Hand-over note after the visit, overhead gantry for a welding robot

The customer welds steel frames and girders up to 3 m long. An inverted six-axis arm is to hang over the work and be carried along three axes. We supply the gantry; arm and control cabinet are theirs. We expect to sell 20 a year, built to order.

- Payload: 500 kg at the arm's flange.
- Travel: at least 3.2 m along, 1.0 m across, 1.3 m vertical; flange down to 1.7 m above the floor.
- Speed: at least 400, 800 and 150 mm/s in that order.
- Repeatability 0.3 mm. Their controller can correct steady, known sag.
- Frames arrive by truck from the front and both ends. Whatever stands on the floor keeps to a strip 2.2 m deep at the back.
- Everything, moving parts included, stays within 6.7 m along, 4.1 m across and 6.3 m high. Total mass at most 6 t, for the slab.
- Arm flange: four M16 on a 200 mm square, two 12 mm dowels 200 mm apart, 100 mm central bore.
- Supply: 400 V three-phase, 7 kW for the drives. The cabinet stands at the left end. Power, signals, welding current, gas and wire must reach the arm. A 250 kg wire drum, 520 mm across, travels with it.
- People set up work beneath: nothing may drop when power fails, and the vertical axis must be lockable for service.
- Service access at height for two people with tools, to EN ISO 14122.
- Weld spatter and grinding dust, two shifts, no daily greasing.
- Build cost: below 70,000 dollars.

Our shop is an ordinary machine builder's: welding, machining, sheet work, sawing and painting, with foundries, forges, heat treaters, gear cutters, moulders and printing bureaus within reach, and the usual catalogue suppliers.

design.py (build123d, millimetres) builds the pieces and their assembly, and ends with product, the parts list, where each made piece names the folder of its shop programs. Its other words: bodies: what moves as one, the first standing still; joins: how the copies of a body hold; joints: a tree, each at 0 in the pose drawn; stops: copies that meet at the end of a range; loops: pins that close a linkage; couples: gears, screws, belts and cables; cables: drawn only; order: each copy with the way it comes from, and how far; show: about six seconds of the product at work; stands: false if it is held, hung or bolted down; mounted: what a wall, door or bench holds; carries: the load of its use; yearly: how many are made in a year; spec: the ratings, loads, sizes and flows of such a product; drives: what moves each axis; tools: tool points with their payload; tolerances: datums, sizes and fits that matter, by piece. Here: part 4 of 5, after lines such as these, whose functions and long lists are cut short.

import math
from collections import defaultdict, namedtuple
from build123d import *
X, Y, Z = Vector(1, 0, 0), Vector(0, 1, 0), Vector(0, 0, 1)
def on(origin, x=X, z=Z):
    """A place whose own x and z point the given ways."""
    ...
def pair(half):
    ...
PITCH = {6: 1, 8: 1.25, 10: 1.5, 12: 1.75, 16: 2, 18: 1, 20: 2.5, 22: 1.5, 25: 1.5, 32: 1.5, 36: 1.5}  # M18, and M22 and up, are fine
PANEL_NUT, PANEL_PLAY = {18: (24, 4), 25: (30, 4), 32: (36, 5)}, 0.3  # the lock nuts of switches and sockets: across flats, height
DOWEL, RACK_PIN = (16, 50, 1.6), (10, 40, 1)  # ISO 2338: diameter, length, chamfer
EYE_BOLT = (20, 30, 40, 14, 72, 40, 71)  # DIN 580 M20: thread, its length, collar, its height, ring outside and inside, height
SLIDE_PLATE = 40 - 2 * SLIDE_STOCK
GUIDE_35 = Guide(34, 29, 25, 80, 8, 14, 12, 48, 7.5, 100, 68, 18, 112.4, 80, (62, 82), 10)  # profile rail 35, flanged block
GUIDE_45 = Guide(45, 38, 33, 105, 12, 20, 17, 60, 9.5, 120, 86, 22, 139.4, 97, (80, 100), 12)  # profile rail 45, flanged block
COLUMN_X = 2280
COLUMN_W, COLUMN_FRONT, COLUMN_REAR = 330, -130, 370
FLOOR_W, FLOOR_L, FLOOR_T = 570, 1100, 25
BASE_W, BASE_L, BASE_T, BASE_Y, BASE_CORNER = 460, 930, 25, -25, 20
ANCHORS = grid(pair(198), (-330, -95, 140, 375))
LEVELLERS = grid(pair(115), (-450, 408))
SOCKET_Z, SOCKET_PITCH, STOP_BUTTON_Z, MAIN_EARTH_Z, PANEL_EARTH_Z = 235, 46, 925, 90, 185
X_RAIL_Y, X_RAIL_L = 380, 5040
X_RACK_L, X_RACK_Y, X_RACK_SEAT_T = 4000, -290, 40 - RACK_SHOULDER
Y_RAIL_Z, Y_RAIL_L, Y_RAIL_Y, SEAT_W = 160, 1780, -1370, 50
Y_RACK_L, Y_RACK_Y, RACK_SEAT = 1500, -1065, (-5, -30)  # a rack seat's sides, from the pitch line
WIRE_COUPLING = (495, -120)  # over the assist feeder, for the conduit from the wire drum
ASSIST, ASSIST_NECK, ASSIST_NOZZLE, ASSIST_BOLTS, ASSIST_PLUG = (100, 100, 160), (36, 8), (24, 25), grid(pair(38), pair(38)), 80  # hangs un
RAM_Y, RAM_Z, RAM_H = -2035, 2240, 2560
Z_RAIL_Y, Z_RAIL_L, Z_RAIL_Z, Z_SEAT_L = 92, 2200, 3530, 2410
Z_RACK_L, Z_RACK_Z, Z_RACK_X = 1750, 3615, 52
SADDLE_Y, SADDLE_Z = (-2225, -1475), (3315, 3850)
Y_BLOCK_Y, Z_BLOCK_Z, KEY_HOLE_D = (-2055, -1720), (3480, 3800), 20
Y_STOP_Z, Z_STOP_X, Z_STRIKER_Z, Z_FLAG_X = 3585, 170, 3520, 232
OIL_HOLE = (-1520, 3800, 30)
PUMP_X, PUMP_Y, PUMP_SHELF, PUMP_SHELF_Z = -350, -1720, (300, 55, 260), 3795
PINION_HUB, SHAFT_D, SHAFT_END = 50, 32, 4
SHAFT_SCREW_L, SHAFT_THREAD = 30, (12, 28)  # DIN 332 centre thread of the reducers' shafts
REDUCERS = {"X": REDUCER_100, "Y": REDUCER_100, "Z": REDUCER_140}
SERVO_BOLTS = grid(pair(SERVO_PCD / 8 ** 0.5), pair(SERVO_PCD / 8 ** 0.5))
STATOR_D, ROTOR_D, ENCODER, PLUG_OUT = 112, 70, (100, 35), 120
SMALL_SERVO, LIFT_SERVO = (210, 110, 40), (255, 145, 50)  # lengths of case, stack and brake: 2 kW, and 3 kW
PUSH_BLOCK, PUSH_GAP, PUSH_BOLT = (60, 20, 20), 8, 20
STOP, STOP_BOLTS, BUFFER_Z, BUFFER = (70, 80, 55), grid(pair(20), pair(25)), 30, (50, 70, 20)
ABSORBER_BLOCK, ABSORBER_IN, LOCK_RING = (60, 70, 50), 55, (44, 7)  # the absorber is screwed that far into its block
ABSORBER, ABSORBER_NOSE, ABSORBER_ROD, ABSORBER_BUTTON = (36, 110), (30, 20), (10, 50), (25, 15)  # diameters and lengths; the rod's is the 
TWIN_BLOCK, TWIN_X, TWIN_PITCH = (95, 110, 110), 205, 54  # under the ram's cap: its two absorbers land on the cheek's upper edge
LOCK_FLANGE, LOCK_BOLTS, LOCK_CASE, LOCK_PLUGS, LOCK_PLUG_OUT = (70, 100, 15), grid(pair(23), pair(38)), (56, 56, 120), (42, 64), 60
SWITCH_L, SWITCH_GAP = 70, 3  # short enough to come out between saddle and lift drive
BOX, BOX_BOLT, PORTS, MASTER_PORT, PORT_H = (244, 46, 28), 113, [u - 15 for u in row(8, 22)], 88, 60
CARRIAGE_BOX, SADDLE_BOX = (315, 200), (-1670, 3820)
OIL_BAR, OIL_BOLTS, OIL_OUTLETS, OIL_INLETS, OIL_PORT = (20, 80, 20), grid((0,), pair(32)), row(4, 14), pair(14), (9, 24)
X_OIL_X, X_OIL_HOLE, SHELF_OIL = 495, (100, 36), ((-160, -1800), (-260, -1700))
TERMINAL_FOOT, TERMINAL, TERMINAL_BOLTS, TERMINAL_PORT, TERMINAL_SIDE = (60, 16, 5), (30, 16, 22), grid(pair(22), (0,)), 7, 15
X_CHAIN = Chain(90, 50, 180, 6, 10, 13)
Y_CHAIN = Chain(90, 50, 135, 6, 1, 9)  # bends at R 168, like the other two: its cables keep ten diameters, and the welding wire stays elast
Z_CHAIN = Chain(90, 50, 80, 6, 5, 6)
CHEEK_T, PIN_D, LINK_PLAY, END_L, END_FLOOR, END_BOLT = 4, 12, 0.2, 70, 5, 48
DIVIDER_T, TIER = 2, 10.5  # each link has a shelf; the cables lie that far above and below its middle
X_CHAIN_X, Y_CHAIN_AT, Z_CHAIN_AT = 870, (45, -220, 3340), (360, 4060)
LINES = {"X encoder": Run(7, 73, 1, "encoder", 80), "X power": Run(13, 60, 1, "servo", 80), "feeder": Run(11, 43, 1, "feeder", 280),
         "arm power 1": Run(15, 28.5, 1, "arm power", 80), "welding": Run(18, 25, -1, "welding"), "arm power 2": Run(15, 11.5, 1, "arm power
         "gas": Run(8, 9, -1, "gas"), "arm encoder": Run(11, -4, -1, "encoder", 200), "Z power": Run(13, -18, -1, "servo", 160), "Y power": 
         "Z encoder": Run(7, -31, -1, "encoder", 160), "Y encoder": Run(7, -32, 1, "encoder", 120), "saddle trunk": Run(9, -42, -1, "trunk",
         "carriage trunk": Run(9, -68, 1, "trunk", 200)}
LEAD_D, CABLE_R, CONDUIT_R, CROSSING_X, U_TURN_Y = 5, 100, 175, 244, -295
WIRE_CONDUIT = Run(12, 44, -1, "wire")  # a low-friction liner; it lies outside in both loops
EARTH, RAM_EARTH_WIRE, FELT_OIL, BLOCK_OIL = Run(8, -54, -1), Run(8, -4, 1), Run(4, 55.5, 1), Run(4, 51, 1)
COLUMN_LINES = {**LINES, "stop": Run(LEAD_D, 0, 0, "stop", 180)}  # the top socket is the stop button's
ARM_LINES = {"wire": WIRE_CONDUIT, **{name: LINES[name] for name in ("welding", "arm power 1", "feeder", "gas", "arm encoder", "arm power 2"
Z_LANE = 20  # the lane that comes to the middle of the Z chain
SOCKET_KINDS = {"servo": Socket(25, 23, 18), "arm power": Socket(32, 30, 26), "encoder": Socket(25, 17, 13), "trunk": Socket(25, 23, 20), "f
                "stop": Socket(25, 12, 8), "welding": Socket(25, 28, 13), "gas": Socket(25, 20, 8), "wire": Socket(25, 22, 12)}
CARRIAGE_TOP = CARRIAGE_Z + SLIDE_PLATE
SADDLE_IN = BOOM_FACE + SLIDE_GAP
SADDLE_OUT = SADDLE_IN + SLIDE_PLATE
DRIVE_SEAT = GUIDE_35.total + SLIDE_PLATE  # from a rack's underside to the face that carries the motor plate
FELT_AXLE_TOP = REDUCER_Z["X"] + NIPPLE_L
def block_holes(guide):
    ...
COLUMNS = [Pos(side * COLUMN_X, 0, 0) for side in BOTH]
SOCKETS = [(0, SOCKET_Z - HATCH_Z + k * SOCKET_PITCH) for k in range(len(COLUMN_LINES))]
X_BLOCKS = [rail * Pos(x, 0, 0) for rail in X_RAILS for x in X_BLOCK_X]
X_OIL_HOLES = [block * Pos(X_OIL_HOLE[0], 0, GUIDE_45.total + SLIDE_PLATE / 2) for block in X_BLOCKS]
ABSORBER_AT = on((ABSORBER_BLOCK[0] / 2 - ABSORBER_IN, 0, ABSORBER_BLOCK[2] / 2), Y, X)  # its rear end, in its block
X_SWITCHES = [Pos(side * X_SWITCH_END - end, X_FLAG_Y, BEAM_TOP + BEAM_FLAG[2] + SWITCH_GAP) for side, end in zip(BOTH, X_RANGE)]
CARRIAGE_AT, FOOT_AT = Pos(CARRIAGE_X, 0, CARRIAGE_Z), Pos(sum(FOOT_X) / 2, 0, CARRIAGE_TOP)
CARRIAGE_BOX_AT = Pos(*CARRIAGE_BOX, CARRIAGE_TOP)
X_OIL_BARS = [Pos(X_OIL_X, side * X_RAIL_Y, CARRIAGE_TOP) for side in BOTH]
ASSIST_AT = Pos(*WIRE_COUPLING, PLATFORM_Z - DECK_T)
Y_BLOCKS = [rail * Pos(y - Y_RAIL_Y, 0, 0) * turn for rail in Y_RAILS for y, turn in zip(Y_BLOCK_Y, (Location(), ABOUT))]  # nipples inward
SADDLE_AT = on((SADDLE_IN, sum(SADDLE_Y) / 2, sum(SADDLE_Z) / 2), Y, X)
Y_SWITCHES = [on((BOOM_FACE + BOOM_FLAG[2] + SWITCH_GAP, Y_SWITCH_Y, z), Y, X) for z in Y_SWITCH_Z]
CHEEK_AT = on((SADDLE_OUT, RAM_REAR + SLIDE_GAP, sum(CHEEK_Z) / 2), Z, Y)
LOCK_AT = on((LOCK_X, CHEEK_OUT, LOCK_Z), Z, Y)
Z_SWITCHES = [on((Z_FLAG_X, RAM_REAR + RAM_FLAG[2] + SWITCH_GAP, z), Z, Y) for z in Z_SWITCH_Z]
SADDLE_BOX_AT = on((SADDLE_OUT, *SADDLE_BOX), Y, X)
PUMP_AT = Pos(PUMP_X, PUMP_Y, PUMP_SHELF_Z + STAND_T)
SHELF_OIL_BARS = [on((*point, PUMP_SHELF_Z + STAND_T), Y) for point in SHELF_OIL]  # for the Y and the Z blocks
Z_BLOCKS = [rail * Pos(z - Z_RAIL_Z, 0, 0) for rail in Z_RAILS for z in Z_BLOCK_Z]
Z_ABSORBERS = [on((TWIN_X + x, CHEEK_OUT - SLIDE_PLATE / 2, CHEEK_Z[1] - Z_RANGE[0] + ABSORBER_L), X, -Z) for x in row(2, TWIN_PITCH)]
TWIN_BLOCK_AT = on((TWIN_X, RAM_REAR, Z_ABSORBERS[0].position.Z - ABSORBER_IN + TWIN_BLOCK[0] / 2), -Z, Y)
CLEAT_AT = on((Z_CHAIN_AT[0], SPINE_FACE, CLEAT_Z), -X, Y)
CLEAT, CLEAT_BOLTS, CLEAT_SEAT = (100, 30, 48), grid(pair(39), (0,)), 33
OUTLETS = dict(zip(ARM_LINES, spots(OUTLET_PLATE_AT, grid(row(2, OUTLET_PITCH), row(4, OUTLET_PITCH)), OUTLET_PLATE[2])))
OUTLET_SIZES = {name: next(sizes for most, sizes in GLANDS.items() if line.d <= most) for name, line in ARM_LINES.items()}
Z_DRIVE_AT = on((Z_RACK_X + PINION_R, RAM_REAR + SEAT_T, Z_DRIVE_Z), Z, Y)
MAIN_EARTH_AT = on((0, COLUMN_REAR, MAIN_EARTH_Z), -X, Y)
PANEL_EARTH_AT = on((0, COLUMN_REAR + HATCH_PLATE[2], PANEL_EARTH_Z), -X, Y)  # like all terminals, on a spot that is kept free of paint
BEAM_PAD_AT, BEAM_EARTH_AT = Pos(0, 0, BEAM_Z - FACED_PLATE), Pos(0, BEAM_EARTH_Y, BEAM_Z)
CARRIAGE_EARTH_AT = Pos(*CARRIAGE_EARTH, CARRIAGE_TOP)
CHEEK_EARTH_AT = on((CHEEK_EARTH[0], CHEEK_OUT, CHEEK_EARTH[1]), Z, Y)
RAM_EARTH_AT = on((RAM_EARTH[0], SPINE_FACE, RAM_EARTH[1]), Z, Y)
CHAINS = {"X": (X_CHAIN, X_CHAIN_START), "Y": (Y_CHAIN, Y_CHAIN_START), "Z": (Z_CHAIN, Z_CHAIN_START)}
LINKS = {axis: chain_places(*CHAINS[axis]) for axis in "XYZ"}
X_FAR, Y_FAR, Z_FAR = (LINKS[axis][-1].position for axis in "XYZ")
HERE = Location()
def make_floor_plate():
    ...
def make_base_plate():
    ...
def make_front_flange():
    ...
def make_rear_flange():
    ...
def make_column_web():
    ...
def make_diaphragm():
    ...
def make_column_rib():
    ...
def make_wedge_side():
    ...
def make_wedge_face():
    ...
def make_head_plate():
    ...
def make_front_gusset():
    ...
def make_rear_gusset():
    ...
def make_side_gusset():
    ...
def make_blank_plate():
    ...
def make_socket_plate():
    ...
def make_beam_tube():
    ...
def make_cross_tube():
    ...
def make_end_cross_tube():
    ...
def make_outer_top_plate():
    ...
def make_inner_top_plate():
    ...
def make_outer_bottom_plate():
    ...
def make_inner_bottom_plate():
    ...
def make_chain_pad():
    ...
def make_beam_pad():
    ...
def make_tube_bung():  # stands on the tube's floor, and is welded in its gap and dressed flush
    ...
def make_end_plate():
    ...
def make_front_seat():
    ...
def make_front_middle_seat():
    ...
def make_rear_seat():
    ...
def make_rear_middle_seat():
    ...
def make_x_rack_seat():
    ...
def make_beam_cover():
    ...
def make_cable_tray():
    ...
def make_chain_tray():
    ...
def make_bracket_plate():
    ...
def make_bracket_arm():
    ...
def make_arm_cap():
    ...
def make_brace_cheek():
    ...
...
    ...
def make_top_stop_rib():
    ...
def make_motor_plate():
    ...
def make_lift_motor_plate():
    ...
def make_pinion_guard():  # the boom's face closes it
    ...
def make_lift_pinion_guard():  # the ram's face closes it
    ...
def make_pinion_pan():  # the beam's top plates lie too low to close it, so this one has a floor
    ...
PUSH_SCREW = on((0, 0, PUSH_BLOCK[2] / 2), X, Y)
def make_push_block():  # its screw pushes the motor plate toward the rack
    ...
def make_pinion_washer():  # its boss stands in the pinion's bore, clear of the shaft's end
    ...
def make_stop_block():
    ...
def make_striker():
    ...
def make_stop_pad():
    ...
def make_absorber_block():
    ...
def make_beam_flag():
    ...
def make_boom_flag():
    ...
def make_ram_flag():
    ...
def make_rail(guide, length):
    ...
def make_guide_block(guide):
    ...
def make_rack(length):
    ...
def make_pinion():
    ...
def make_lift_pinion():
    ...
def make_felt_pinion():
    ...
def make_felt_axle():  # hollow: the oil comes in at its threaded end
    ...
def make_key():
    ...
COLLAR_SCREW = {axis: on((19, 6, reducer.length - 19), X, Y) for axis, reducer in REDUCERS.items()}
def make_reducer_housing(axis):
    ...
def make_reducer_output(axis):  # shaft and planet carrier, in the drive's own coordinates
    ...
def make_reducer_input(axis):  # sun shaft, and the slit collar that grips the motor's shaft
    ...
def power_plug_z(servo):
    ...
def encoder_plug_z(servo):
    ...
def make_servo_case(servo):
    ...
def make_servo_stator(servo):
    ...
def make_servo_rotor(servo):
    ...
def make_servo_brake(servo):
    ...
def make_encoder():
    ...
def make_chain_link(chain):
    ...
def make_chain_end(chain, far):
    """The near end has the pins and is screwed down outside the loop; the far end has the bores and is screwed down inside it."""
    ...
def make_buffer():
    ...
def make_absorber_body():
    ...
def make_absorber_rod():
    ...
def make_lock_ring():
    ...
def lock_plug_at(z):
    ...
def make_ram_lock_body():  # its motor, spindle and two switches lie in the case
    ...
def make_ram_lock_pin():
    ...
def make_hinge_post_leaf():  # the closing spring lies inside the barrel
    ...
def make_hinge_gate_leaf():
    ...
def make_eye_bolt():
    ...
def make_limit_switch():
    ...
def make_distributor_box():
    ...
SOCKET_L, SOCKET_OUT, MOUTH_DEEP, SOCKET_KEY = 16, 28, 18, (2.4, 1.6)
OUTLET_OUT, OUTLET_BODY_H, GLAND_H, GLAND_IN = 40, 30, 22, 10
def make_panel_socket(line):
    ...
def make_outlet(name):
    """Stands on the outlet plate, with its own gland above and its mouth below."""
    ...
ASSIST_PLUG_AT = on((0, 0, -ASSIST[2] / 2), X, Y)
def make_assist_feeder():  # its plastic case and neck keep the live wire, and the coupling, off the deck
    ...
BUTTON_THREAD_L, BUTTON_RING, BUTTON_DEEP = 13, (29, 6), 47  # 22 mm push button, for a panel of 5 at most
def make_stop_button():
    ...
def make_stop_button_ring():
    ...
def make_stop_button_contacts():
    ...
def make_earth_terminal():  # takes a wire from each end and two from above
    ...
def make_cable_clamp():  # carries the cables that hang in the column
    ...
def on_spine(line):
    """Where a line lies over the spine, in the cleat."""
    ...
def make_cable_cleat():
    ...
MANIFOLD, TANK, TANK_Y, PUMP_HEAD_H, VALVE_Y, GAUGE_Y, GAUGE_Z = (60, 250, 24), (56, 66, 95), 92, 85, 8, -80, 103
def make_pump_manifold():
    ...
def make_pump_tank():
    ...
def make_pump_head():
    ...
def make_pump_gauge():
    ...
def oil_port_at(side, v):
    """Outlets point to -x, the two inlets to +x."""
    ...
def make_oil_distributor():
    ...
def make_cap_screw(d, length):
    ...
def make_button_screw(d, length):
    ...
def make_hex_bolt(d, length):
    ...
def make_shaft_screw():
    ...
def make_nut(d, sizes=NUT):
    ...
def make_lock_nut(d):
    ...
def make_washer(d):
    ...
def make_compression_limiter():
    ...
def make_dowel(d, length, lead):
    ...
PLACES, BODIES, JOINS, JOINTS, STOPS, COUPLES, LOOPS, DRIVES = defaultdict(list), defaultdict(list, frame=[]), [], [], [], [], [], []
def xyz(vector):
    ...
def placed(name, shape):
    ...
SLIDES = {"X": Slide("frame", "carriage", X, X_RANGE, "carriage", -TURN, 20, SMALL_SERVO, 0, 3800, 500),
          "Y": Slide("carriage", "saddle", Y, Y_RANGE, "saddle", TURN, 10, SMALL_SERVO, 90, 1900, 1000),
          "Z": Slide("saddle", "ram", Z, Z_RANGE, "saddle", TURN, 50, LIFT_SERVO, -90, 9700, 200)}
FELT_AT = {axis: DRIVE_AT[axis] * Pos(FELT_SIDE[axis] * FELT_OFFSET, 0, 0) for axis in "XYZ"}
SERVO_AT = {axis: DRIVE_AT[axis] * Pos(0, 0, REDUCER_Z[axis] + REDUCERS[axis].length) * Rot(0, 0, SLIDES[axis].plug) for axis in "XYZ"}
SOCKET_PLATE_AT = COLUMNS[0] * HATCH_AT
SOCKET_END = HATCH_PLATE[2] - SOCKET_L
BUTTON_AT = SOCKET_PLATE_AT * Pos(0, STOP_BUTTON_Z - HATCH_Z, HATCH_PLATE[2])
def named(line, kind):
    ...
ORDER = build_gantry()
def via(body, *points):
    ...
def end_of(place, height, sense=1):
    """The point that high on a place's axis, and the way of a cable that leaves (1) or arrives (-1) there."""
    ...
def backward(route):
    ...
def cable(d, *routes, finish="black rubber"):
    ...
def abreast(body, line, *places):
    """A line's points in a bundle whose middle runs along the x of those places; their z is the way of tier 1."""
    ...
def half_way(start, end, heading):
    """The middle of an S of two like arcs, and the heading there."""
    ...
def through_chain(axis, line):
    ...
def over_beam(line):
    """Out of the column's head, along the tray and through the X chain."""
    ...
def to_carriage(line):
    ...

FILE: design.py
def u_turn(line):
    """Over the carriage's front edge, and through the Y chain."""
    x, z = Y_CHAIN_AT[0], Y_CHAIN_AT[2]
    return abreast("carriage", line, on((CROSSING_X, U_TURN_Y, z), -Y), on(((CROSSING_X + x) / 2, U_TURN_Y - (CROSSING_X - x) / 2, z), -X)) + through_chain("Y", line)

def to_saddle(line):
    corner = Vector(360, 0, Y_CHAIN_AT[2])
    middle, heading = half_way(X_FAR - X * (END_L + 15), corner, -X)
    return to_carriage(line) + abreast("carriage", line, on(middle, heading, Y.cross(heading)), on(corner, -X), on((CROSSING_X, CROSSING_X - corner.X, corner.Z), -Y)) + u_turn(line)


def to_arm(name):
    """From the Y chain round the lift motor, up through the Z chain, and down the spine to the line's outlet."""
    line, foot = ARM_LINES[name], Vector(Z_CHAIN_AT[0] + Z_LANE, Z_FAR.Y + Z_FAR.Z - END_L - 15 - Y_FAR.Z, Y_FAR.Z)
    return (abreast("saddle", line, on(*half_way(Y_FAR - Y * (END_L + 15), foot, -Y), -Z), on(foot, -Y, -Z)) + backward(through_chain("Z", line))
            + via("ram", end_of(CLEAT_AT * on_spine(line), CLEAT[1] / 2, -1), end_of(CLEAT_AT * on_spine(line), -CLEAT[1] / 2, -1),
                  end_of(OUTLETS[name], OUTLET_BODY_H + GLAND_H, -1)))


def arm_cables():
    """The wire conduit leaves the assist feeder, and takes a wide turn round the X motor."""
    (x, y), lane, z = WIRE_COUPLING, Y_CHAIN_AT[0] - WIRE_CONDUIT.lane, Y_CHAIN_AT[2] + WIRE_CONDUIT.tier * TIER
    drop = via("carriage", end_of(ASSIST_AT, -ASSIST[2] - ASSIST_NOZZLE[1], -1), ((x, y, z + CONDUIT_R), -Z), ((x, y - CONDUIT_R, z), -Y),
               (((x + lane) / 2, y - CONDUIT_R - (x - lane) / 2, z), -X))
    return [*(cable(line.d, to_saddle(line), to_arm(name)) for name, line in ARM_LINES.items() if name in LINES),
            cable(WIRE_CONDUIT.d, drop, through_chain("Y", WIRE_CONDUIT), to_arm("wire"), finish="black plastic")]


def plug(axis, height):
    return end_of(SERVO_AT[axis] * on((0, 0, height(SLIDES[axis].servo)), X, Y), PLUG_OUT, -1)


def port(box, k, sense=-1):
    """One of the eight small sockets; the ninth is the master."""
    return end_of(box * Pos([*PORTS, MASTER_PORT][k], 0, 0), PORT_H, sense)


def motor_cables():
    x = Z_DRIVE_AT.position.X
    routes = {"X power": via("carriage", ((440, -65, 3510), (-1, -0.3, 1)), plug("X", power_plug_z)),
              "X encoder": via("carriage", ((455, -75, 3540), (-1, 0, 2)), plug("X", encoder_plug_z)),
              "Y power": via("saddle", ((66, -1130, 3620), (0, -1, -1)), ((150, -1300, 3480), (5, -4, -2)), plug("Y", power_plug_z)),
              "Y encoder": via("saddle", ((84, -1125, 3620), (0.3, -1, -1)), ((230, -1290, 3480), (5, -4, -2)), plug("Y", encoder_plug_z)),
              "Z power": via("saddle", ((63, -1130, 3780), (0, -1, 1)), ((74, -1320, 3865), (0.1, -1, 0)), plug("Z", power_plug_z)),
              "Z encoder": via("saddle", ((77, -1130, 3770), (0, -1, 0.8)), ((x, -1300, 3832), -Y), plug("Z", encoder_plug_z))}
    return [cable(LINES[name].d, (to_carriage if name[0] == "X" else to_saddle)(LINES[name]), route) for name, route in routes.items()]


def signal_cables():
    first, second, near, far = CARRIAGE_BOX_AT, SADDLE_BOX_AT, LINES["carriage trunk"], LINES["saddle trunk"]
    port_y = [SADDLE_BOX[0] + u for u in PORTS]
    leads = [("frame", end_of(BUTTON_AT, -BUTTON_DEEP, -1), ((-COLUMN_X, 300, 900), -Z), end_of(SOCKET_PLATE_AT * Pos(*SOCKETS[-1]), SOCKET_END)),
             ("carriage", end_of(X_SWITCHES[0], SWITCH_L), ((-668, 215, 3270), (1, 4, 0)), ((-658, 295, 3238), (0, 3, -1)), ((-615, 335, 3230), X), ((180, 335, 3230), X),
              ((267, 285, 3265), (0, -1, 1)), ((267, 230, 3305), -Y), port(first, 2)),
             ("carriage", end_of(X_SWITCHES[1], SWITCH_L), ((530, 215, 3300), (-3, 1, 0)), ((390, 235, 3320), -X), port(first, 6)),
             ("carriage", port(first, 4, 1), ((380, 265, 3370), (2, 1, 0.5)), ((545, 300, 3520), Z), ((545, 290, 3780), Z), ((535, 200, 3870), -Y),
              end_of(ASSIST_AT * ASSIST_PLUG_AT, ASSIST_PLUG, -1)),
             ("saddle", end_of(Y_SWITCHES[0], SWITCH_L), ((0, -1635, 3763), (1, -1, 0.2)), ((22, -1668, 3794), (0, -0.5, 1)), port(second, 4)),
             ("saddle", end_of(Y_SWITCHES[1], SWITCH_L), ((-15, -1650, 3665), (0, -1, 1)), ((0, -1685, 3745), (1, -1, 3)), ((25, -1696, 3795), Z), port(second, 3)),
             *(("saddle", end_of(switch, SWITCH_L), ((Z_FLAG_X, port_y[k], switch.position.Z + 130), Z), ((Z_FLAG_X, port_y[k], 3760), Z),
                ((Z_FLAG_X - 60, port_y[k], SADDLE_BOX[1]), -X), port(second, k)) for k, switch in zip((7, 6, 5), Z_SWITCHES)),
             *(("saddle", end_of(LOCK_AT * lock_plug_at(z), LOCK_PLUG_OUT), ((70, port_y[k], 3900), -X), ((40, port_y[k], 3865), -Z), port(second, k)) for k, z in enumerate(LOCK_PLUGS)),
             ("saddle", port(second, 2, 1), ((30, port_y[2], 3855), Z), ((-20, -1700, 3895), -X), ((PUMP_X + TANK[0] / 2, PUMP_Y + TANK_Y, 3940), -X))]
    return [cable(near.d, to_carriage(near), via("carriage", ((415, 150, 3400), (-1, 2, -2)), port(first, 8))),
            cable(far.d, to_saddle(far), via("saddle", ((100, -1130, 3770), (0.3, -1, 0.7)), ((165, -1400, 3815), -Y), ((135, -1545, 3820), (-1, -1, 0)), port(second, 8))),
            *(cable(LEAD_D, via(*lead)) for lead in leads)]


def earth_wires():
    """From the column to its socket plate; and from beam to carriage, saddle and ram, so that no current has to pass a guide block."""
    def top(place, side, sense):
        return end_of(place * Pos(side * TERMINAL_PORT, 0, 0), TERMINAL[2], sense)

    left, loop = COLUMNS[0], (PANEL_EARTH_Z - MAIN_EARTH_Z) / 2
    routes = [via("frame", top(left * MAIN_EARTH_AT, 1, 1), ((-COLUMN_X - TERMINAL_PORT, COLUMN_REAR + TERMINAL[2] + loop, MAIN_EARTH_Z + loop), Z), top(left * PANEL_EARTH_AT, 1, -1)),
              via("frame", top(left * BEAM_EARTH_AT, -1, 1), ((-COLUMN_X - TIER, 150, 2972), (0, -1, 0.1))) + over_beam(EARTH)
              + via("carriage", ((420, 62, 3370), (-1, 0, -2)), top(CARRIAGE_EARTH_AT, 1, -1)),
              via("carriage", top(CARRIAGE_EARTH_AT, -1, 1), ((240, 30, 3295), (-2, -2, 0.5)), ((CROSSING_X + EARTH.lane, -116, Y_CHAIN_AT[2] - TIER), -Y)) + u_turn(EARTH)
              + via("saddle", ((135, -1080, 3690), (1, -1, -0.7)), ((250, -1220, 3610), (1, -2, -0.5)), ((348, -1590, 3575), -Y), top(CHEEK_EARTH_AT, -1, -1)),
              via("saddle", top(CHEEK_EARTH_AT, 1, 1), ((370, Z_FAR.Y - TIER, 3740), (0.2, 0, 1))) + backward(through_chain("Z", RAM_EARTH_WIRE))
              + via("ram", ((350, -1944, 3890), (-1, 0, -2)), end_of(RAM_EARTH_AT * on((0, 0, TERMINAL_SIDE), Y, X), TERMINAL[0] / 2, -1))]
    return [cable(EARTH.d, route, finish="green rubber") for route in routes]


def oil_lines():
    """The pump meters oil to the three felt pinions itself, and to all sixteen guide blocks through four distributors."""
    level, lying = PUMP_AT.position.Z + MANIFOLD[2] / 2, CARRIAGE_TOP + OIL_BAR[2] / 2
    (front, rear), (y_bar, z_bar), wall = X_OIL_BARS, SHELF_OIL_BARS, SADDLE_IN - 4.5

    def outlet(bar, k):
        return end_of(bar * oil_port_at(-1, OIL_OUTLETS[k]), OIL_PORT[1])

    def inlet(bar, k, sense=-1):
        return end_of(bar * oil_port_at(1, OIL_INLETS[k]), OIL_PORT[1], sense)

    def fitting(block, guide):
        return end_of(block * on((guide.length / 2, 0, guide.total - 10), Y, X), 10, -1)

    def felt(axis):
        return end_of(FELT_AT[axis], FELT_AXLE_TOP, -1)

    def to_hole(offset):
        y, z = OIL_HOLE[0] + offset, OIL_HOLE[1]
        return via("saddle", ((PUMP_X + MANIFOLD[0] / 2, PUMP_Y + 100 + 2 * offset, level), X), ((-150, y, z), X), ((SADDLE_OUT, y, z), X), ((-25, y, z - 40), -Z))

    mains = [to_hole(9) + via("saddle", ((-18, -1400, 3692), Y)) + backward(u_turn(FELT_OIL)) + via("carriage", ((312, -262, 3295), -Z), felt("X")),
             to_hole(3) + via("saddle", ((-10, -1420, 3682), Y)) + backward(u_turn(BLOCK_OIL))
             + via("carriage", ((305, -220, 3325), (0, 2, -1)), ((400, -100, 3285), X), ((535, -230, 3240), (0, -4, -1)), ((535, -348, lying), -Y), inlet(front, 1)),
             via("carriage", inlet(front, 0, 1), ((544, -370, lying), Y), ((544, 342, lying), Y), inlet(rear, 0)),
             to_hole(-3) + via("saddle", ((-20, -1580, 3560), (0, -1, -2)), ((-12, -1632, 3485), -Z), felt("Y")),
             to_hole(-9) + via("saddle", ((-30, -1590, 3690), (0, -1, -1)), ((-40, -1680, 3640), (0, -2, -1)), ((30, -1730, 3595), (3, -1, 0)), felt("Z")),
             via("saddle", ((PUMP_X + MANIFOLD[0] / 2, SHELF_OIL[1][1] + 50, level), X), inlet(z_bar, 1)),
             via("saddle", inlet(z_bar, 0, 1), ((SHELF_OIL[1][0] + 42, SHELF_OIL[1][1] + 50, level), X), inlet(y_bar, 1))]
    blocks = []
    for bar, holes_and_blocks in ((front, zip(X_OIL_HOLES[:4], X_BLOCKS[:4])), (rear, zip(X_OIL_HOLES[4:], X_BLOCKS[4:]))):
        for k, (hole, block) in zip((0, 3, 1, 2), holes_and_blocks):
            x, y, _ = hole.position
            blocks.append(via("carriage", outlet(bar, k), ((x + 120, y + OIL_OUTLETS[k], lying), -X), ((x + 25, y, lying), -X), (hole.position, -Z), fitting(block, GUIDE_45)))
    for k, (y, block) in enumerate(zip((-1865, -1880, -1945, -1960), (Y_BLOCKS[3], Y_BLOCKS[1], Y_BLOCKS[0], Y_BLOCKS[2]))):  # down the saddle's inner face
        blocks.append(via("saddle", outlet(y_bar, k), ((wall - 22, y, level - 2), X), ((wall, y, level - 24), -Z), ((wall, y, block.position.Z + 40), -Z), fitting(block, GUIDE_35)))
    for k, (y, block) in enumerate(zip((-1862, RAM_Y + Z_RAIL_Y, RAM_Y - Z_RAIL_Y, -2195), (Z_BLOCKS[2], Z_BLOCKS[3], Z_BLOCKS[1], Z_BLOCKS[0]))):  # over its top
        top, face = SADDLE_Z[1] + 40, SADDLE_OUT + 7
        down = [((face, y, SADDLE_Z[1]), -Z), ((face, y, block.position.Z + 180), -Z)] if block.position.Z < Z_BLOCK_Z[1] else []
        bow = ((SHELF_OIL[1][0] - OIL_OUTLETS[k], -1825, top - 8), (0.2, -1, 0))
        dip = [((-200 - OIL_OUTLETS[k], -2010, SADDLE_Z[1] - 30), -Y)] if y < RAM_Y else []
        blocks.append(via("saddle", outlet(z_bar, k), bow, *dip, ((SADDLE_IN, y, top), X), *down, fitting(block, GUIDE_35)))
    return [cable(FELT_OIL.d, route, finish="black plastic") for route in mains] + [cable(BLOCK_OIL.d, route, finish="white plastic") for route in blocks]


SHOW_LEGS = [(-5, 3, -3), (5, 3, -3), (5, 6, -3), (2, 3, 0), (0, 0, 0)]


def pose(steps):
    move = {}
    for axis, count, sense in zip("XYZ", steps, (1, 1, -1)):
        chain = CHAINS[axis][0]
        bends = lambda k, shift: 180 / chain.bend * (0 <= k - chain.first - shift < chain.bend)
        move[axis] = 2 * chain.pitch * count
        move.update({f"{axis} link {k}": bends(k, sense * count) - bends(k, 0) for k in range(len(LINKS[axis]) - 3)})
    return move


def show():
    here, steps = (0, 0, 0), []
    for goal in SHOW_LEGS:
        while here != goal:
            here = tuple(a + (b > a) - (b < a) for a, b in zip(here, goal))
            steps.append({"move": pose(here), "seconds": 0.28, "steady": True})
    return steps


# ---------------------------------------------------------------- what is made, and what is bought
STEEL, GREY, BLUE, YELLOW = "mild steel S235", "#4a4c55 paint", "#0a6cf0 paint", "#f7d417 paint"
FINISHES = {
    "#b9bab8 paint": ["Floor plate"],
    GREY: ["Base plate", "Front flange", "Rear flange", "Column web", "Diaphragm", "Column rib", "Wedge side", "Wedge face", "Head plate",
           "Front gusset", "Rear gusset", "Side gusset", "Socket plate", "Blank plate"],
    BLUE: ["Beam tube", "Cross tube", "End cross tube", "Beam pad", "Tube bung", "End plate", "Front seat", "Front middle seat", "Rear seat", "Rear middle seat",
           "X rack seat", "Beam flag", "Stop pad", "Absorber block", "Cable tray", "Chain tray",
           "Outer top plate", "Inner top plate", "Outer bottom plate", "Inner bottom plate", "Chain pad",
           "Carriage plate", "X chain stand", "Shelf stand", "Chain shelf", "Boom foot", "Boom riser", "Lower boom tube",
           "Upper boom tube", "Boom end", "Wide boom gusset", "Narrow boom gusset", "Y rail seat", "Y rack seat", "Boom flag", "Boom end bar", "Saddle plate",
           "Drive cheek", "Z chain stand", "Chain arm", "Chain ledge", "Pump shelf"],
    YELLOW: ["Beam cover", "Bracket plate", "Bracket arm", "Arm cap", "Brace cheek", "Brace flange", "Arm lug", "Frame lug", "Walkway girder",
             "Walkway bearer", "Walkway stringer", "Walkway deck", "Girder cap", "Girder sleeve",
             "Rail post", "Handrail", "End rail", "Inner handrail", "Rail cap", "Knee rail", "End knee rail", "Toe plate", "End toe plate", "Gate upright", "Gate rail", "Gate stop",
             "Ladder stile", "Stile cap", "Ladder rung", "Ladder foot", "Ladder tie", "Ladder landing", "Side bar", "Cage hoop", "Cage strap",
             "Platform girder", "Platform bearer", "Platform post",
             "Post foot", "Platform gusset", "Platform deck", "Drum ring", "Ram tube", "Ram foot", "Ram cap", "Z rack seat", "Rack guard", "Ram spine", "Ram flag",
             "Outlet plate", "Twin absorber block", "Top stop shelf", "Top stop back", "Top stop rib", "Stop block"],
    "steel": ["Z rail seat"],
    "blackened steel": ["Motor plate", "Lift motor plate", "Push block", "Pinion washer", "Striker"]}
MADE = {name: {"folder": name.lower().replace(" ", "_"), "material": STEEL, "finish": finish} for finish, names in FINISHES.items() for name in names}
MADE.update({name: {"folder": name.lower().replace(" ", "_"), "material": "PA12", "finish": "black plastic"} for name in ("Pinion guard", "Lift pinion guard", "Pinion pan")})
MADE["Pinion washer"]["material"] = "alloy steel 42CrMo4"
STANDARDS = {"Cap screw": "ISO4762", "Button screw": "ISO7380", "Hex bolt": "ISO4017", "Nut": "ISO4032", "Thin nut": "ISO4035", "Lock nut": "ISO7040", "Washer": "ISO7089"}
FASTENERS = {name: {"bought": f"{standard} {name.split()[-1]}", "finish": "zinc steel" if "Button" in kind else "blackened steel"}
             for kind, standard in STANDARDS.items() for name in PLACES if name.startswith(kind + " M")}


def bought(name, material, finish, grams, *threads):
    return {"bought": name, "material": material, "finish": finish, "grams": grams, **({"threads": list(threads)} if threads else {})}


def thread(d, start, end, point=(0, 0), male=False, place=HERE):
    ends = [xyz((place * Pos(*point, z)).position) for z in (start, end)]
    return {"male": male, "d": d, "pitch": PITCH[d], "from": ends[0], "to": ends[1]}


def tapped(piece_at, places, d):
    """Fine threads through a slide's plate."""
    return [thread(d, SLIDE_PLATE, 0, tuple((piece_at.inverse() * place).position)[:2]) for place in places]


def guide_block(size, guide, grams):
    return bought(f"linear guide block size {size}, flanged, preloaded, with seals and scrapers", "bearing steel", "steel", grams,
                  *(thread(guide.thread, guide.total, guide.total - guide.flange_t, point) for point in block_holes(guide)))


def axis_parts(axis, rail, rail_length, rack_length, kg_a_metre):
    (reducer, *reducer_grams), length, chain = REDUCER_KINDS[axis], REDUCERS[axis].length, CHAINS[axis][0]
    drag = f"drag chain {chain.high} x {chain.wide}, pitch {chain.pitch}, radius {chain.pitch / 2 / math.tan(math.pi / 2 / chain.bend):.0f}, with shelves, end brackets and strain relief"
    grams = CHAIN_GRAMS[axis]
    return {f"{axis} rail": bought(f"profile rail size {rail} x {rail_length}", "bearing steel", "steel", round(kg_a_metre * rail_length)),
            f"{axis} rack": bought(f"helical rack module 3, 29 x 29 x {rack_length}, hardened and ground", "steel C45", "steel", round(5.6 * rack_length)),
            f"{axis} reducer housing": bought(reducer, "steel", "aluminium", reducer_grams[0], *(thread(8, length, length - 22, point) for point in SERVO_BOLTS)),
            f"{axis} reducer output": bought(reducer, "steel", "steel", reducer_grams[1], thread(SHAFT_THREAD[0], SHAFT_END, SHAFT_END + SHAFT_THREAD[1])),
            f"{axis} reducer input": bought(reducer, "steel", "steel", reducer_grams[2], thread(6, -7, -24, place=COLLAR_SCREW[axis])),
            f"{axis} chain link": bought(drag, "PA6-GF30", "black plastic", grams[0]),
            f"{axis} chain near end": bought(drag, "PA6-GF30", "black plastic", grams[1]),
            f"{axis} chain far end": bought(drag, "PA6-GF30", "black plastic", grams[1])}


def servo_parts(size, name, case, stator, rotor, brake):
    return {f"{size} case": bought(name, "aluminium", "black paint", case), f"{size} stator": bought(name, "electrical steel", "copper", stator),
            f"{size} rotor": bought(name, "steel", "steel", rotor), f"{size} encoder": bought(name, "aluminium", "black plastic", 400),
            f"{size} brake": bought(name, "steel", "steel", brake)}


REDUCER_KINDS = {  # name; grams of housing, output and input
    "X": ("planetary reducer size 100, ratio 20, 5 arcmin, 310 N m, 9.2 kN radial", 5600, 2000, 700),
    "Y": ("planetary reducer size 100, ratio 10, 5 arcmin, 230 N m, 9.2 kN radial", 5600, 2000, 700),
    "Z": ("planetary reducer size 140 for rack drives, ratio 50, 5 arcmin, 650 N m, splined shaft W40, 20 kN radial and 11 kN axial at the pinion", 13500, 3800, 1700)}
CHAIN_GRAMS = {"X": (185, 110), "Y": (150, 100), "Z": (120, 80)}  # a link, an end
SERVO_NAME = "AC servo motor 400 V 2 kW 3000 rpm 6.4 N m with absolute encoder and 24 V brake 12 N m"
LIFT_SERVO_NAME = "AC servo motor 400 V 3 kW 3000 rpm 9.5 N m with absolute encoder and 24 V brake 16 N m"
FELT, PUMP = "felt lubricating pinion module 3, 20 teeth, on its axle", "oil lubricator 24 V 20 W with tank, level switch, gauge and metering valves"
BUTTON = "emergency stop button 22 mm, two break contacts, 24 V"
SHOCK_ABSORBER = "hydraulic safety shock absorber M36 x 1.5, stroke 50, 750 J, 19 kN"
RAM_LOCK = "electric locking bolt actuator 24 V 15 W, self-locking spindle, hardened pin 20, stroke 20, 30 kN across, with a position switch at each end"
GATE_HINGE = "weld-on self-closing gate hinge 120, 2 N m"
CONNECTORS = {  # what it is, its body's material and finish, grams
    "servo": ("M23, 8 poles, 630 V 20 A", "brass", "nickel", 80), "arm power": ("M32, 12 poles, 630 V 20 A", "brass", "nickel", 130),
    "encoder": ("M17, 17 poles, 60 V 3 A", "brass", "nickel", 60), "trunk": ("M23 signal, 19 poles, 60 V 10 A", "brass", "nickel", 75),
    "feeder": ("bayonet, 8 poles, 60 V 10 A", "PA6-GF30", "black plastic", 30), "stop": ("M12, 4 poles, 60 V 4 A", "brass", "nickel", 50),
    "welding": ("for welding current, 70-95 mm2, 500 A, in an insulating body", "PA6-GF30", "black plastic", 120),
    "gas": ("for shielding gas, self-sealing, 8 mm hose", "brass", "brass", 110), "wire": ("for welding wire conduit, in an insulating body", "PA6-GF30", "black plastic", 40)}


def connector(kind, line, size, gland_grams=0):
    name, material, finish, grams = CONNECTORS[line.socket]
    key = f", second key at {line.key} degrees" if line.key else ""
    return bought(f"{kind} {name}{key}", material, finish, grams + gland_grams, thread(size, 0, -SOCKET_L, male=True))


MADE["Floor plate"]["threads"] = [thread(20, FLOOR_T, 0, point) for point in ANCHORS]
MADE["Base plate"]["threads"] = [thread(20, BASE_T, 0, point) for point in LEVELLERS]
MADE["Push block"]["threads"] = [thread(8, *pair(PUSH_BLOCK[1] / 2), place=PUSH_SCREW)]
MADE["Absorber block"]["threads"] = [thread(36, ABSORBER_IN, ABSORBER_IN - ABSORBER_BLOCK[0], place=ABSORBER_AT)]
MADE["Carriage plate"]["threads"] = tapped(CARRIAGE_AT, X_SWITCHES, 18)
MADE["Saddle plate"]["threads"] = tapped(SADDLE_AT, Y_SWITCHES, 18)
MADE["Drive cheek"]["threads"] = tapped(CHEEK_AT, Z_SWITCHES, 18)
MADE["Twin absorber block"]["threads"] = [thread(36, ABSORBER_IN, ABSORBER_IN - TWIN_BLOCK[0], place=TWIN_BLOCK_AT.inverse() * place) for place in Z_ABSORBERS]
BOUGHT = {
    **axis_parts("X", 45, X_RAIL_L, X_RACK_L, 10.4), **axis_parts("Y", 35, Y_RAIL_L, Y_RACK_L, 6.3), **axis_parts("Z", 35, Z_RAIL_L, Z_RACK_L, 6.3),
    "Guide block 45": guide_block(45, GUIDE_45, 2790), "Guide block 35": guide_block(35, GUIDE_35, 1560),
    **servo_parts("Servo", SERVO_NAME, 2500, 5000, 3500, 2100), **servo_parts("Lift servo", LIFT_SERVO_NAME, 2800, 6500, 4500, 2600),
    "Pinion": bought("helical pinion module 3, 20 teeth, bore 32 with keyway, case-hardened and ground", "case-hardening steel 16MnCr5", "steel", 800),
    "Lift pinion": bought("helical pinion module 3, 20 teeth, splined bore DIN 5480 N40, case-hardened and ground", "case-hardening steel 16MnCr5", "steel", 500),
    "Key": bought("parallel key DIN6885 A 10 x 8 x 50, steel C45", "steel C45", "steel", 30),
    "Felt pinion": bought(FELT, "felt", "white felt", 30),
    "Felt axle": bought(FELT, "steel", "steel", 110, thread(10, DRIVE_SEAT, FELT_AXLE_TOP, male=True)),
    "Shaft screw": bought("button head screw M12 x 30, class 10.9, with locking patch", "steel", "blackened steel", 34, thread(12, 0, -SHAFT_SCREW_L, male=True)),
    "Buffer": bought("polyurethane buffer 50 x 70, 90 Shore A, 400 J at 30 mm, with stud M10", "rubber", "#e6d9a8 rubber", 175, thread(10, 0, -BUFFER[2], male=True)),
    "Compression limiter": bought("flanged compression limiter for M6, 8 x 5", "steel", "zinc steel", 1.5),
    "Shock absorber body": bought(SHOCK_ABSORBER, "steel", "blackened steel", 650, thread(36, 0, ABSORBER[1], male=True)),
    "Shock absorber rod": bought(SHOCK_ABSORBER, "steel", "chrome", 110),
    "Lock ring": bought("lock ring M36 x 1.5", "steel", "blackened steel", 26, thread(36, 0, LOCK_RING[1])),
    "Ram lock body": bought(RAM_LOCK, "alloy steel 42CrMo4", "blackened steel", 2900),
    "Ram lock pin": bought(RAM_LOCK, "alloy steel 42CrMo4", "steel", 370),
    "Hinge post leaf": bought(GATE_HINGE, STEEL, YELLOW, 340), "Hinge gate leaf": bought(GATE_HINGE, STEEL, YELLOW, 310),
    "Eye bolt": bought("lifting eye bolt DIN 580 M20, 1200 kg", "steel", "zinc steel", 440, thread(20, 0, -EYE_BOLT[1], male=True)),
    "Dowel": {"bought": "ISO2338 {}x{}".format(*DOWEL)}, "Rack pin": {"bought": "ISO2338 {}x{}".format(*RACK_PIN)},
    "Limit switch": bought("inductive proximity switch M18, 24 V, 8 mm, 70 long, with M12 plug", "brass", "nickel", 55, thread(18, 0, SWITCH_L - 6, male=True)),
    "Switch nut": bought("lock nut M18 x 1", "brass", "nickel", 8, thread(18, 0, PANEL_NUT[18][1])),
    "Socket nut": bought("lock nut M25 x 1.5", "brass", "nickel", 10, thread(25, 0, PANEL_NUT[25][1])),
    "Arm socket nut": bought("lock nut M32 x 1.5", "brass", "nickel", 14, thread(32, 0, PANEL_NUT[32][1])),
    "Earth terminal": bought("earth terminal block for wires of 16 mm2", "brass", "brass", 95),
    "Distributor box": bought("sensor and actuator distributor box 24 V, eight M12 sockets of 4 A, master socket M23 with 19 poles, IP67", "PA6-GF30", "black plastic", 420),
    "Oil distributor": bought("oil distributor with four metering pistons, for 4 mm tube", "aluminium", "aluminium", 120),

    **{named(name, "socket"): connector("panel socket", line, SOCKET_KINDS[line.socket].thread) for name, line in COLUMN_LINES.items()},
    **{named(name, "outlet"): connector("panel outlet with cable gland,", line, OUTLET_SIZES[name][0], 60) for name, line in ARM_LINES.items()},
    "Wire coupling": connector("quick coupling", WIRE_CONDUIT, 25),
    "Assist feeder": bought("wire assist feeder 24 V 40 W, torque-controlled, for wire of 0.8 to 1.6 mm, in an insulating case", "PA6-GF30", "black plastic", 2400,
                            thread(25, ASSIST_NECK[1], ASSIST_NECK[1] - SOCKET_L - 3), *(thread(6, 0, -12, point) for point in ASSIST_BOLTS)),
    "Stop button": bought(BUTTON, "PA6", "red plastic", 28, thread(22, 0, -BUTTON_THREAD_L, male=True)),
    "Stop button ring": bought(BUTTON, "PA6", "grey plastic", 4, thread(22, 0, BUTTON_RING[1])), "Stop button contacts": bought(BUTTON, "PA6", "grey plastic", 28),
    "Cable clamp": bought("strain relief block for fifteen cables", "PP", "black plastic", 200),
    "Cable cleat": bought("cable cleat for seven cables", "PP", "black plastic", 100),
    "Pump manifold": bought(PUMP, "aluminium", "aluminium", 1000), "Pump tank": bought(PUMP, "PC", "#d9c25a plastic", 100),
    "Pump head": bought(PUMP, "ABS", "#2a8fd8 plastic", 500), "Pump gauge": bought(PUMP, "steel", "chrome", 120)}

if __name__ == "__main__":
    assembly = Compound(children=[
        *placed("Floor plate", make_floor_plate()),  # Floor plate
        *placed("Base plate", make_base_plate()),  # Base plate
        *placed("Front flange", make_front_flange()),  # Front flange
        *placed("Column web", make_column_web()),  # Column web
        *placed("Diaphragm", make_diaphragm()),  # Diaphragm
        *placed("Rear flange", make_rear_flange()),  # Rear flange
        *placed("Column rib", make_column_rib()),  # Column rib
        *placed("Wedge side", make_wedge_side()),  # Wedge side
        *placed("Wedge face", make_wedge_face()),  # Wedge face
        *placed("Head plate", make_head_plate()),  # Head plate
        *placed("Front gusset", make_front_gusset()),  # Front gusset
        *placed("Rear gusset", make_rear_gusset()),  # Rear gusset
        *placed("Side gusset", make_side_gusset()),  # Side gusset
        *placed("Earth terminal", make_earth_terminal()),  # Earth terminal
        *placed("Socket plate", make_socket_plate()),  # Socket plate
        *placed("X encoder socket", make_panel_socket(COLUMN_LINES["X encoder"])),  # X encoder socket
        *placed("X power socket", make_panel_socket(COLUMN_LINES["X power"])),  # X power socket
        *placed("Feeder socket", make_panel_socket(COLUMN_LINES["feeder"])),  # Feeder socket
        *placed("Arm power 1 socket", make_panel_socket(COLUMN_LINES["arm power 1"])),  # Arm power 1 socket
        *placed("Welding socket", make_panel_socket(COLUMN_LINES["welding"])),  # Welding socket
        *placed("Arm power 2 socket", make_panel_socket(COLUMN_LINES["arm power 2"])),  # Arm power 2 socket
        *placed("Gas socket", make_panel_socket(COLUMN_LINES["gas"])),  # Gas socket
        *placed("Arm encoder socket", make_panel_socket(COLUMN_LINES["arm encoder"])),  # Arm encoder socket
        *placed("Z power socket", make_panel_socket(COLUMN_LINES["Z power"])),  # Z power socket
        *placed("Y power socket", make_panel_socket(COLUMN_LINES["Y power"])),  # Y power socket
        *placed("Z encoder socket", make_panel_socket(COLUMN_LINES["Z encoder"])),  # Z encoder socket
        *placed("Y encoder socket", make_panel_socket(COLUMN_LINES["Y encoder"])),  # Y encoder socket
        *placed("Saddle trunk socket", make_panel_socket(COLUMN_LINES["saddle trunk"])),  # Saddle trunk socket
        *placed("Carriage trunk socket", make_panel_socket(COLUMN_LINES["carriage trunk"])),  # Carriage trunk socket
        *placed("Stop socket", make_panel_socket(COLUMN_LINES["stop"])),  # Stop socket
        *placed("Socket nut", make_nut(25, PANEL_NUT)),  # Socket nut
        *placed("Arm socket nut", make_nut(32, PANEL_NUT)),  # Arm socket nut
        *placed("Stop button", make_stop_button()),  # Stop button
        *placed("Stop button ring", make_stop_button_ring()),  # Stop button ring
        *placed("Stop button contacts", make_stop_button_contacts()),  # Stop button contacts
        *placed("Blank plate", make_blank_plate()),  # Blank plate
        *placed("Beam tube", make_beam_tube()),  # Beam tube
        *placed("Cross tube", make_cross_tube()),  # Cross tube
        *placed("End cross tube", make_end_cross_tube()),  # End cross tube
        *placed("Beam pad", make_beam_pad()),  # Beam pad
        *placed("Beam flag", make_beam_flag()),  # Beam flag
        *placed("Stop pad", make_stop_pad()),  # Stop pad
        *placed("Absorber block", make_absorber_block()),  # Absorber block
        *placed("Tube bung", make_tube_bung()),  # Tube bung
        *placed("Front seat", make_front_seat()),  # Front seat
        *placed("Front middle seat", make_front_middle_seat()),  # Front middle seat
        *placed("Rear seat", make_rear_seat()),  # Rear seat
        *placed("Rear middle seat", make_rear_middle_seat()),  # Rear middle seat
        *placed("X rack seat", make_x_rack_seat()),  # X rack seat
        *placed("Outer top plate", make_outer_top_plate()),  # Outer top plate
        *placed("Inner top plate", make_inner_top_plate()),  # Inner top plate
        *placed("Outer bottom plate", make_outer_bottom_plate()),  # Outer bottom plate
        *placed("Inner bottom plate", make_inner_bottom_plate()),  # Inner bottom plate
        *placed("Chain pad", make_chain_pad()),  # Chain pad
        *placed("X rail", make_rail(GUIDE_45, X_RAIL_L)),  # X rail
        *placed("X rack", make_rack(X_RACK_L)),  # X rack
        *placed("Rack pin", make_dowel(*RACK_PIN)),  # Rack pin
        *placed("Guide block 45", make_guide_block(GUIDE_45)),  # Guide block 45
        *placed("Cable tray", make_cable_tray()),  # Cable tray
        *placed("Chain tray", make_chain_tray()),  # Chain tray
        *placed("Cable clamp", make_cable_clamp()),  # Cable clamp
        *placed("Shock absorber body", make_absorber_body()),  # Shock absorber body
        *placed("Shock absorber rod", make_absorber_rod()),  # Shock absorber rod
        *placed("Lock ring", make_lock_ring()),  # Lock ring
        *placed("Stop block", make_stop_block()),  # Stop block
        *placed("Buffer", make_buffer()),  # Buffer
        *placed("End plate", make_end_plate()),  # End plate
        *placed("Dowel", make_dowel(*DOWEL)),  # Dowel
        *placed("Bracket plate", make_bracket_plate()),  # Bracket plate
        *placed("Bracket arm", make_bracket_arm()),  # Bracket arm
        *placed("Arm cap", make_arm_cap()),  # Arm cap
        *placed("Brace cheek", make_brace_cheek()),  # Brace cheek
        *placed("Brace flange", make_brace_flange()),  # Brace flange
        *placed("Arm lug", make_arm_lug()),  # Arm lug
        *placed("Walkway girder", make_walkway_girder()),  # Walkway girder
        *placed("Girder sleeve", make_girder_sleeve()),  # Girder sleeve
        *placed("Walkway bearer", make_walkway_bearer()),  # Walkway bearer
        *placed("Walkway stringer", make_walkway_stringer()),  # Walkway stringer
        *placed("Frame lug", make_frame_lug()),  # Frame lug
        *placed("Girder cap", make_girder_cap()),  # Girder cap
        *placed("Walkway deck", make_walkway_deck()),  # Walkway deck
        *placed("Rail post", make_rail_post()),  # Rail post
        *placed("Toe plate", make_toe_plate()),  # Toe plate
        *placed("Knee rail", make_knee_rail()),  # Knee rail
        *placed("End toe plate", make_end_toe_plate()),  # End toe plate
        *placed("End knee rail", make_end_knee_rail()),  # End knee rail
        *placed("Handrail", make_handrail()),  # Handrail
        *placed("End rail", make_end_rail()),  # End rail
        *placed("Inner handrail", make_inner_handrail()),  # Inner handrail
        *placed("Rail cap", make_rail_cap()),  # Rail cap
        *placed("Ladder stile", make_ladder_stile()),  # Ladder stile
        *placed("Ladder rung", make_ladder_rung()),  # Ladder rung
        *placed("Ladder foot", make_ladder_foot()),  # Ladder foot
        *placed("Stile cap", make_stile_cap()),  # Stile cap
        *placed("Ladder tie", make_ladder_tie()),  # Ladder tie
        *placed("Cage hoop", make_cage_hoop()),  # Cage hoop
        *placed("Cage strap", make_cage_strap()),  # Cage strap
        *placed("Ladder landing", make_ladder_landing()),  # Ladder landing
        *placed("Side bar", make_side_bar()),  # Side bar
        *placed("Gate stop", make_gate_stop()),  # Gate stop
        *placed("Gate upright", make_gate_upright()),  # Gate upright
        *placed("Gate rail", make_gate_rail()),  # Gate rail
        *placed("Hinge post leaf", make_hinge_post_leaf()),  # Hinge post leaf
        *placed("Hinge gate leaf", make_hinge_gate_leaf()),  # Hinge gate leaf
        *placed("Carriage plate", make_carriage_plate()),  # Carriage plate
        *placed("Striker", make_striker()),  # Striker
        *placed("Pinion pan", make_pinion_pan()),  # Pinion pan
        *placed("Compression limiter", make_compression_limiter()),  # Compression limiter
        *placed("Limit switch", make_limit_switch()),  # Limit switch
        *placed("Switch nut", make_nut(18, PANEL_NUT)),  # Switch nut
        *placed("X reducer housing", make_reducer_housing("X")),  # X reducer housing
        *placed("X reducer output", make_reducer_output("X")),  # X reducer output
        *placed("X reducer input", make_reducer_input("X")),  # X reducer input
        *placed("Motor plate", make_motor_plate()),  # Motor plate
        *placed("Key", make_key()),  # Key
        *placed("Pinion", make_pinion()),  # Pinion
        *placed("Pinion washer", make_pinion_washer()),  # Pinion washer
        *placed("Shaft screw", make_shaft_screw()),  # Shaft screw
        *placed("Felt pinion", make_felt_pinion()),  # Felt pinion
        *placed("Felt axle", make_felt_axle()),  # Felt axle
        *placed("Servo stator", make_servo_stator(SMALL_SERVO)),  # Servo stator
        *placed("Servo rotor", make_servo_rotor(SMALL_SERVO)),  # Servo rotor
        *placed("Servo case", make_servo_case(SMALL_SERVO)),  # Servo case
        *placed("Servo encoder", make_encoder()),  # Servo encoder
        *placed("Servo brake", make_servo_brake(SMALL_SERVO)),  # Servo brake
        *placed("Push block", make_push_block()),  # Push block
        *placed("Distributor box", make_distributor_box()),  # Distributor box
        *placed("Oil distributor", make_oil_distributor()),  # Oil distributor
        *placed("Boom foot", make_boom_foot()),  # Boom foot
        *placed("Boom riser", make_boom_riser()),  # Boom riser
        *placed("Lower boom tube", make_lower_boom_tube()),  # Lower boom tube
        *placed("Upper boom tube", make_upper_boom_tube()),  # Upper boom tube
        *placed("Boom end", make_boom_end()),  # Boom end
        *placed("Wide boom gusset", make_wide_boom_gusset()),  # Wide boom gusset
        *placed("Narrow boom gusset", make_narrow_boom_gusset()),  # Narrow boom gusset
        *placed("Y rail seat", make_y_rail_seat()),  # Y rail seat
        *placed("Y rack seat", make_y_rack_seat()),  # Y rack seat
        *placed("Boom flag", make_boom_flag()),  # Boom flag
        *placed("Y rail", make_rail(GUIDE_35, Y_RAIL_L)),  # Y rail
        *placed("Y rack", make_rack(Y_RACK_L)),  # Y rack
        *placed("Saddle plate", make_saddle_plate()),  # Saddle plate
        *placed("Guide block 35", make_guide_block(GUIDE_35)),  # Guide block 35
        *placed("Pinion guard", make_pinion_guard()),  # Pinion guard
        *placed("Drive cheek", make_drive_cheek()),  # Drive cheek
        *placed("Lift pinion guard", make_lift_pinion_guard()),  # Lift pinion guard
        *placed("Ram lock body", make_ram_lock_body()),  # Ram lock body
        *placed("Ram lock pin", make_ram_lock_pin()),  # Ram lock pin
        *placed("Ram tube", make_ram_tube()),  # Ram tube
        *placed("Ram foot", make_ram_foot()),  # Ram foot
        *placed("Ram cap", make_ram_cap()),  # Ram cap
        *placed("Eye bolt", make_eye_bolt()),  # Eye bolt
        *placed("Z rail seat", make_z_rail_seat()),  # Z rail seat
        *placed("Z rack seat", make_z_rack_seat()),  # Z rack seat
        *placed("Rack guard", make_rack_guard()),  # Rack guard
        *placed("Ram spine", make_ram_spine()),  # Ram spine
        *placed("Ram flag", make_ram_flag()),  # Ram flag
        *placed("Z rail", make_rail(GUIDE_35, Z_RAIL_L)),  # Z rail
        *placed("Z rack", make_rack(Z_RACK_L)),  # Z rack
        *placed("Cable cleat", make_cable_cleat()),  # Cable cleat
        *placed("Outlet plate", make_outlet_plate()),  # Outlet plate
        *placed("Wire outlet", make_outlet("wire")),  # Wire outlet
        *placed("Welding outlet", make_outlet("welding")),  # Welding outlet
        *placed("Arm power 1 outlet", make_outlet("arm power 1")),  # Arm power 1 outlet
        *placed("Feeder outlet", make_outlet("feeder")),  # Feeder outlet
        *placed("Gas outlet", make_outlet("gas")),  # Gas outlet
        *placed("Arm encoder outlet", make_outlet("arm encoder")),  # Arm encoder outlet
        *placed("Arm power 2 outlet", make_outlet("arm power 2")),  # Arm power 2 outlet
        *placed("Twin absorber block", make_twin_absorber_block()),  # Twin absorber block
        *placed("Top stop shelf", make_top_stop_shelf()),  # Top stop shelf
        *placed("Top stop back", make_top_stop_back()),  # Top stop back
        *placed("Top stop rib", make_top_stop_rib()),  # Top stop rib
        *placed("Z chain stand", make_z_chain_stand()),  # Z chain stand
        *placed("Chain arm", make_chain_arm()),  # Chain arm
        *placed("Chain ledge", make_chain_ledge()),  # Chain ledge
        *placed("Boom end bar", make_boom_end_bar()),  # Boom end bar
        *placed("Y reducer housing", make_reducer_housing("Y")),  # Y reducer housing
        *placed("Y reducer output", make_reducer_output("Y")),  # Y reducer output
        *placed("Y reducer input", make_reducer_input("Y")),  # Y reducer input
        *placed("Z reducer housing", make_reducer_housing("Z")),  # Z reducer housing
        *placed("Z reducer output", make_reducer_output("Z")),  # Z reducer output
        *placed("Z reducer input", make_reducer_input("Z")),  # Z reducer input
        *placed("Lift motor plate", make_lift_motor_plate()),  # Lift motor plate
        *placed("Lift pinion", make_lift_pinion()),  # Lift pinion
        *placed("Lift servo stator", make_servo_stator(LIFT_SERVO)),  # Lift servo stator
        *placed("Lift servo rotor", make_servo_rotor(LIFT_SERVO)),  # Lift servo rotor
        *placed("Lift servo case", make_servo_case(LIFT_SERVO)),  # Lift servo case
        *placed("Lift servo encoder", make_encoder()),  # Lift servo encoder
        *placed("Lift servo brake", make_servo_brake(LIFT_SERVO)),  # Lift servo brake
        *placed("Pump shelf", make_pump_shelf()),  # Pump shelf
        *placed("Pump manifold", make_pump_manifold()),  # Pump manifold
        *placed("Pump tank", make_pump_tank()),  # Pump tank
        *placed("Pump head", make_pump_head()),  # Pump head
        *placed("Pump gauge", make_pump_gauge()),  # Pump gauge
        *placed("Shelf stand", make_shelf_stand()),  # Shelf stand
        *placed("Platform girder", make_platform_girder()),  # Platform girder
        *placed("Platform bearer", make_platform_bearer()),  # Platform bearer
        *placed("Platform post", make_platform_post()),  # Platform post
        *placed("Post foot", make_post_foot()),  # Post foot
        *placed("Platform gusset", make_platform_gusset()),  # Platform gusset
        *placed("Platform deck", make_platform_deck()),  # Platform deck
        *placed("Drum ring", make_drum_ring()),  # Drum ring
        *placed("Assist feeder", make_assist_feeder()),  # Assist feeder
        *placed("Wire coupling", make_panel_socket(WIRE_CONDUIT)),  # Wire coupling
        *placed("Beam cover", make_beam_cover()),  # Beam cover
        *placed("Chain shelf", make_chain_shelf()),  # Chain shelf
        *placed("X chain stand", make_x_chain_stand()),  # X chain stand
        *placed("X chain near end", make_chain_end(X_CHAIN, far=False)),  # X chain near end
        *placed("X chain far end", make_chain_end(X_CHAIN, far=True)),  # X chain far end
        *placed("X chain link", make_chain_link(X_CHAIN)),  # X chain link
        *placed("Y chain near end", make_chain_end(Y_CHAIN, far=False)),  # Y chain near end
        *placed("Y chain far end", make_chain_end(Y_CHAIN, far=True)),  # Y chain far end
        *placed("Y chain link", make_chain_link(Y_CHAIN)),  # Y chain link
        *placed("Z chain near end", make_chain_end(Z_CHAIN, far=False)),  # Z chain near end
        *placed("Z chain far end", make_chain_end(Z_CHAIN, far=True)),  # Z chain far end
        *placed("Z chain link", make_chain_link(Z_CHAIN)),  # Z chain link
        *placed("Button screw M6x12", make_button_screw(6, 12)),  # Button screw M6x12
        *placed("Button screw M6x16", make_button_screw(6, 16)),  # Button screw M6x16
        *placed("Cap screw M6x20", make_cap_screw(6, 20)),  # Cap screw M6x20
        *placed("Cap screw M6x30", make_cap_screw(6, 30)),  # Cap screw M6x30
        *placed("Cap screw M6x40", make_cap_screw(6, 40)),  # Cap screw M6x40
        *placed("Cap screw M6x60", make_cap_screw(6, 60)),  # Cap screw M6x60
        *placed("Cap screw M8x20", make_cap_screw(8, 20)),  # Cap screw M8x20
        *placed("Cap screw M8x30", make_cap_screw(8, 30)),  # Cap screw M8x30
        *placed("Cap screw M8x35", make_cap_screw(8, 35)),  # Cap screw M8x35
        *placed("Cap screw M10x25", make_cap_screw(10, 25)),  # Cap screw M10x25
        *placed("Cap screw M10x30", make_cap_screw(10, 30)),  # Cap screw M10x30
        *placed("Cap screw M10x35", make_cap_screw(10, 35)),  # Cap screw M10x35
        *placed("Cap screw M10x40", make_cap_screw(10, 40)),  # Cap screw M10x40
        *placed("Cap screw M10x55", make_cap_screw(10, 55)),  # Cap screw M10x55
        *placed("Cap screw M10x70", make_cap_screw(10, 70)),  # Cap screw M10x70
        *placed("Cap screw M12x25", make_cap_screw(12, 25)),  # Cap screw M12x25
        *placed("Cap screw M12x30", make_cap_screw(12, 30)),  # Cap screw M12x30
        *placed("Cap screw M12x35", make_cap_screw(12, 35)),  # Cap screw M12x35
        *placed("Cap screw M12x40", make_cap_screw(12, 40)),  # Cap screw M12x40
        *placed("Cap screw M12x45", make_cap_screw(12, 45)),  # Cap screw M12x45
        *placed("Cap screw M12x60", make_cap_screw(12, 60)),  # Cap screw M12x60
        *placed("Cap screw M20x50", make_cap_screw(20, 50)),  # Cap screw M20x50
        *placed("Hex bolt M20x60", make_hex_bolt(20, 60)),  # Hex bolt M20x60
        *placed("Hex bolt M20x80", make_hex_bolt(20, 80)),  # Hex bolt M20x80
        *placed("Lock nut M8", make_lock_nut(8)),  # Lock nut M8
        *placed("Lock nut M10", make_lock_nut(10)),  # Lock nut M10
        *placed("Nut M6", make_nut(6)),  # Nut M6
        *placed("Nut M10", make_nut(10)),  # Nut M10
        *placed("Nut M20", make_nut(20)),  # Nut M20
        *placed("Thin nut M8", make_nut(8)),  # Thin nut M8
        *placed("Washer M10", make_washer(10)),  # Washer M10
        *placed("Washer M12", make_washer(12)),  # Washer M12
        *placed("Washer M20", make_washer(20)),  # Washer M20
    ])
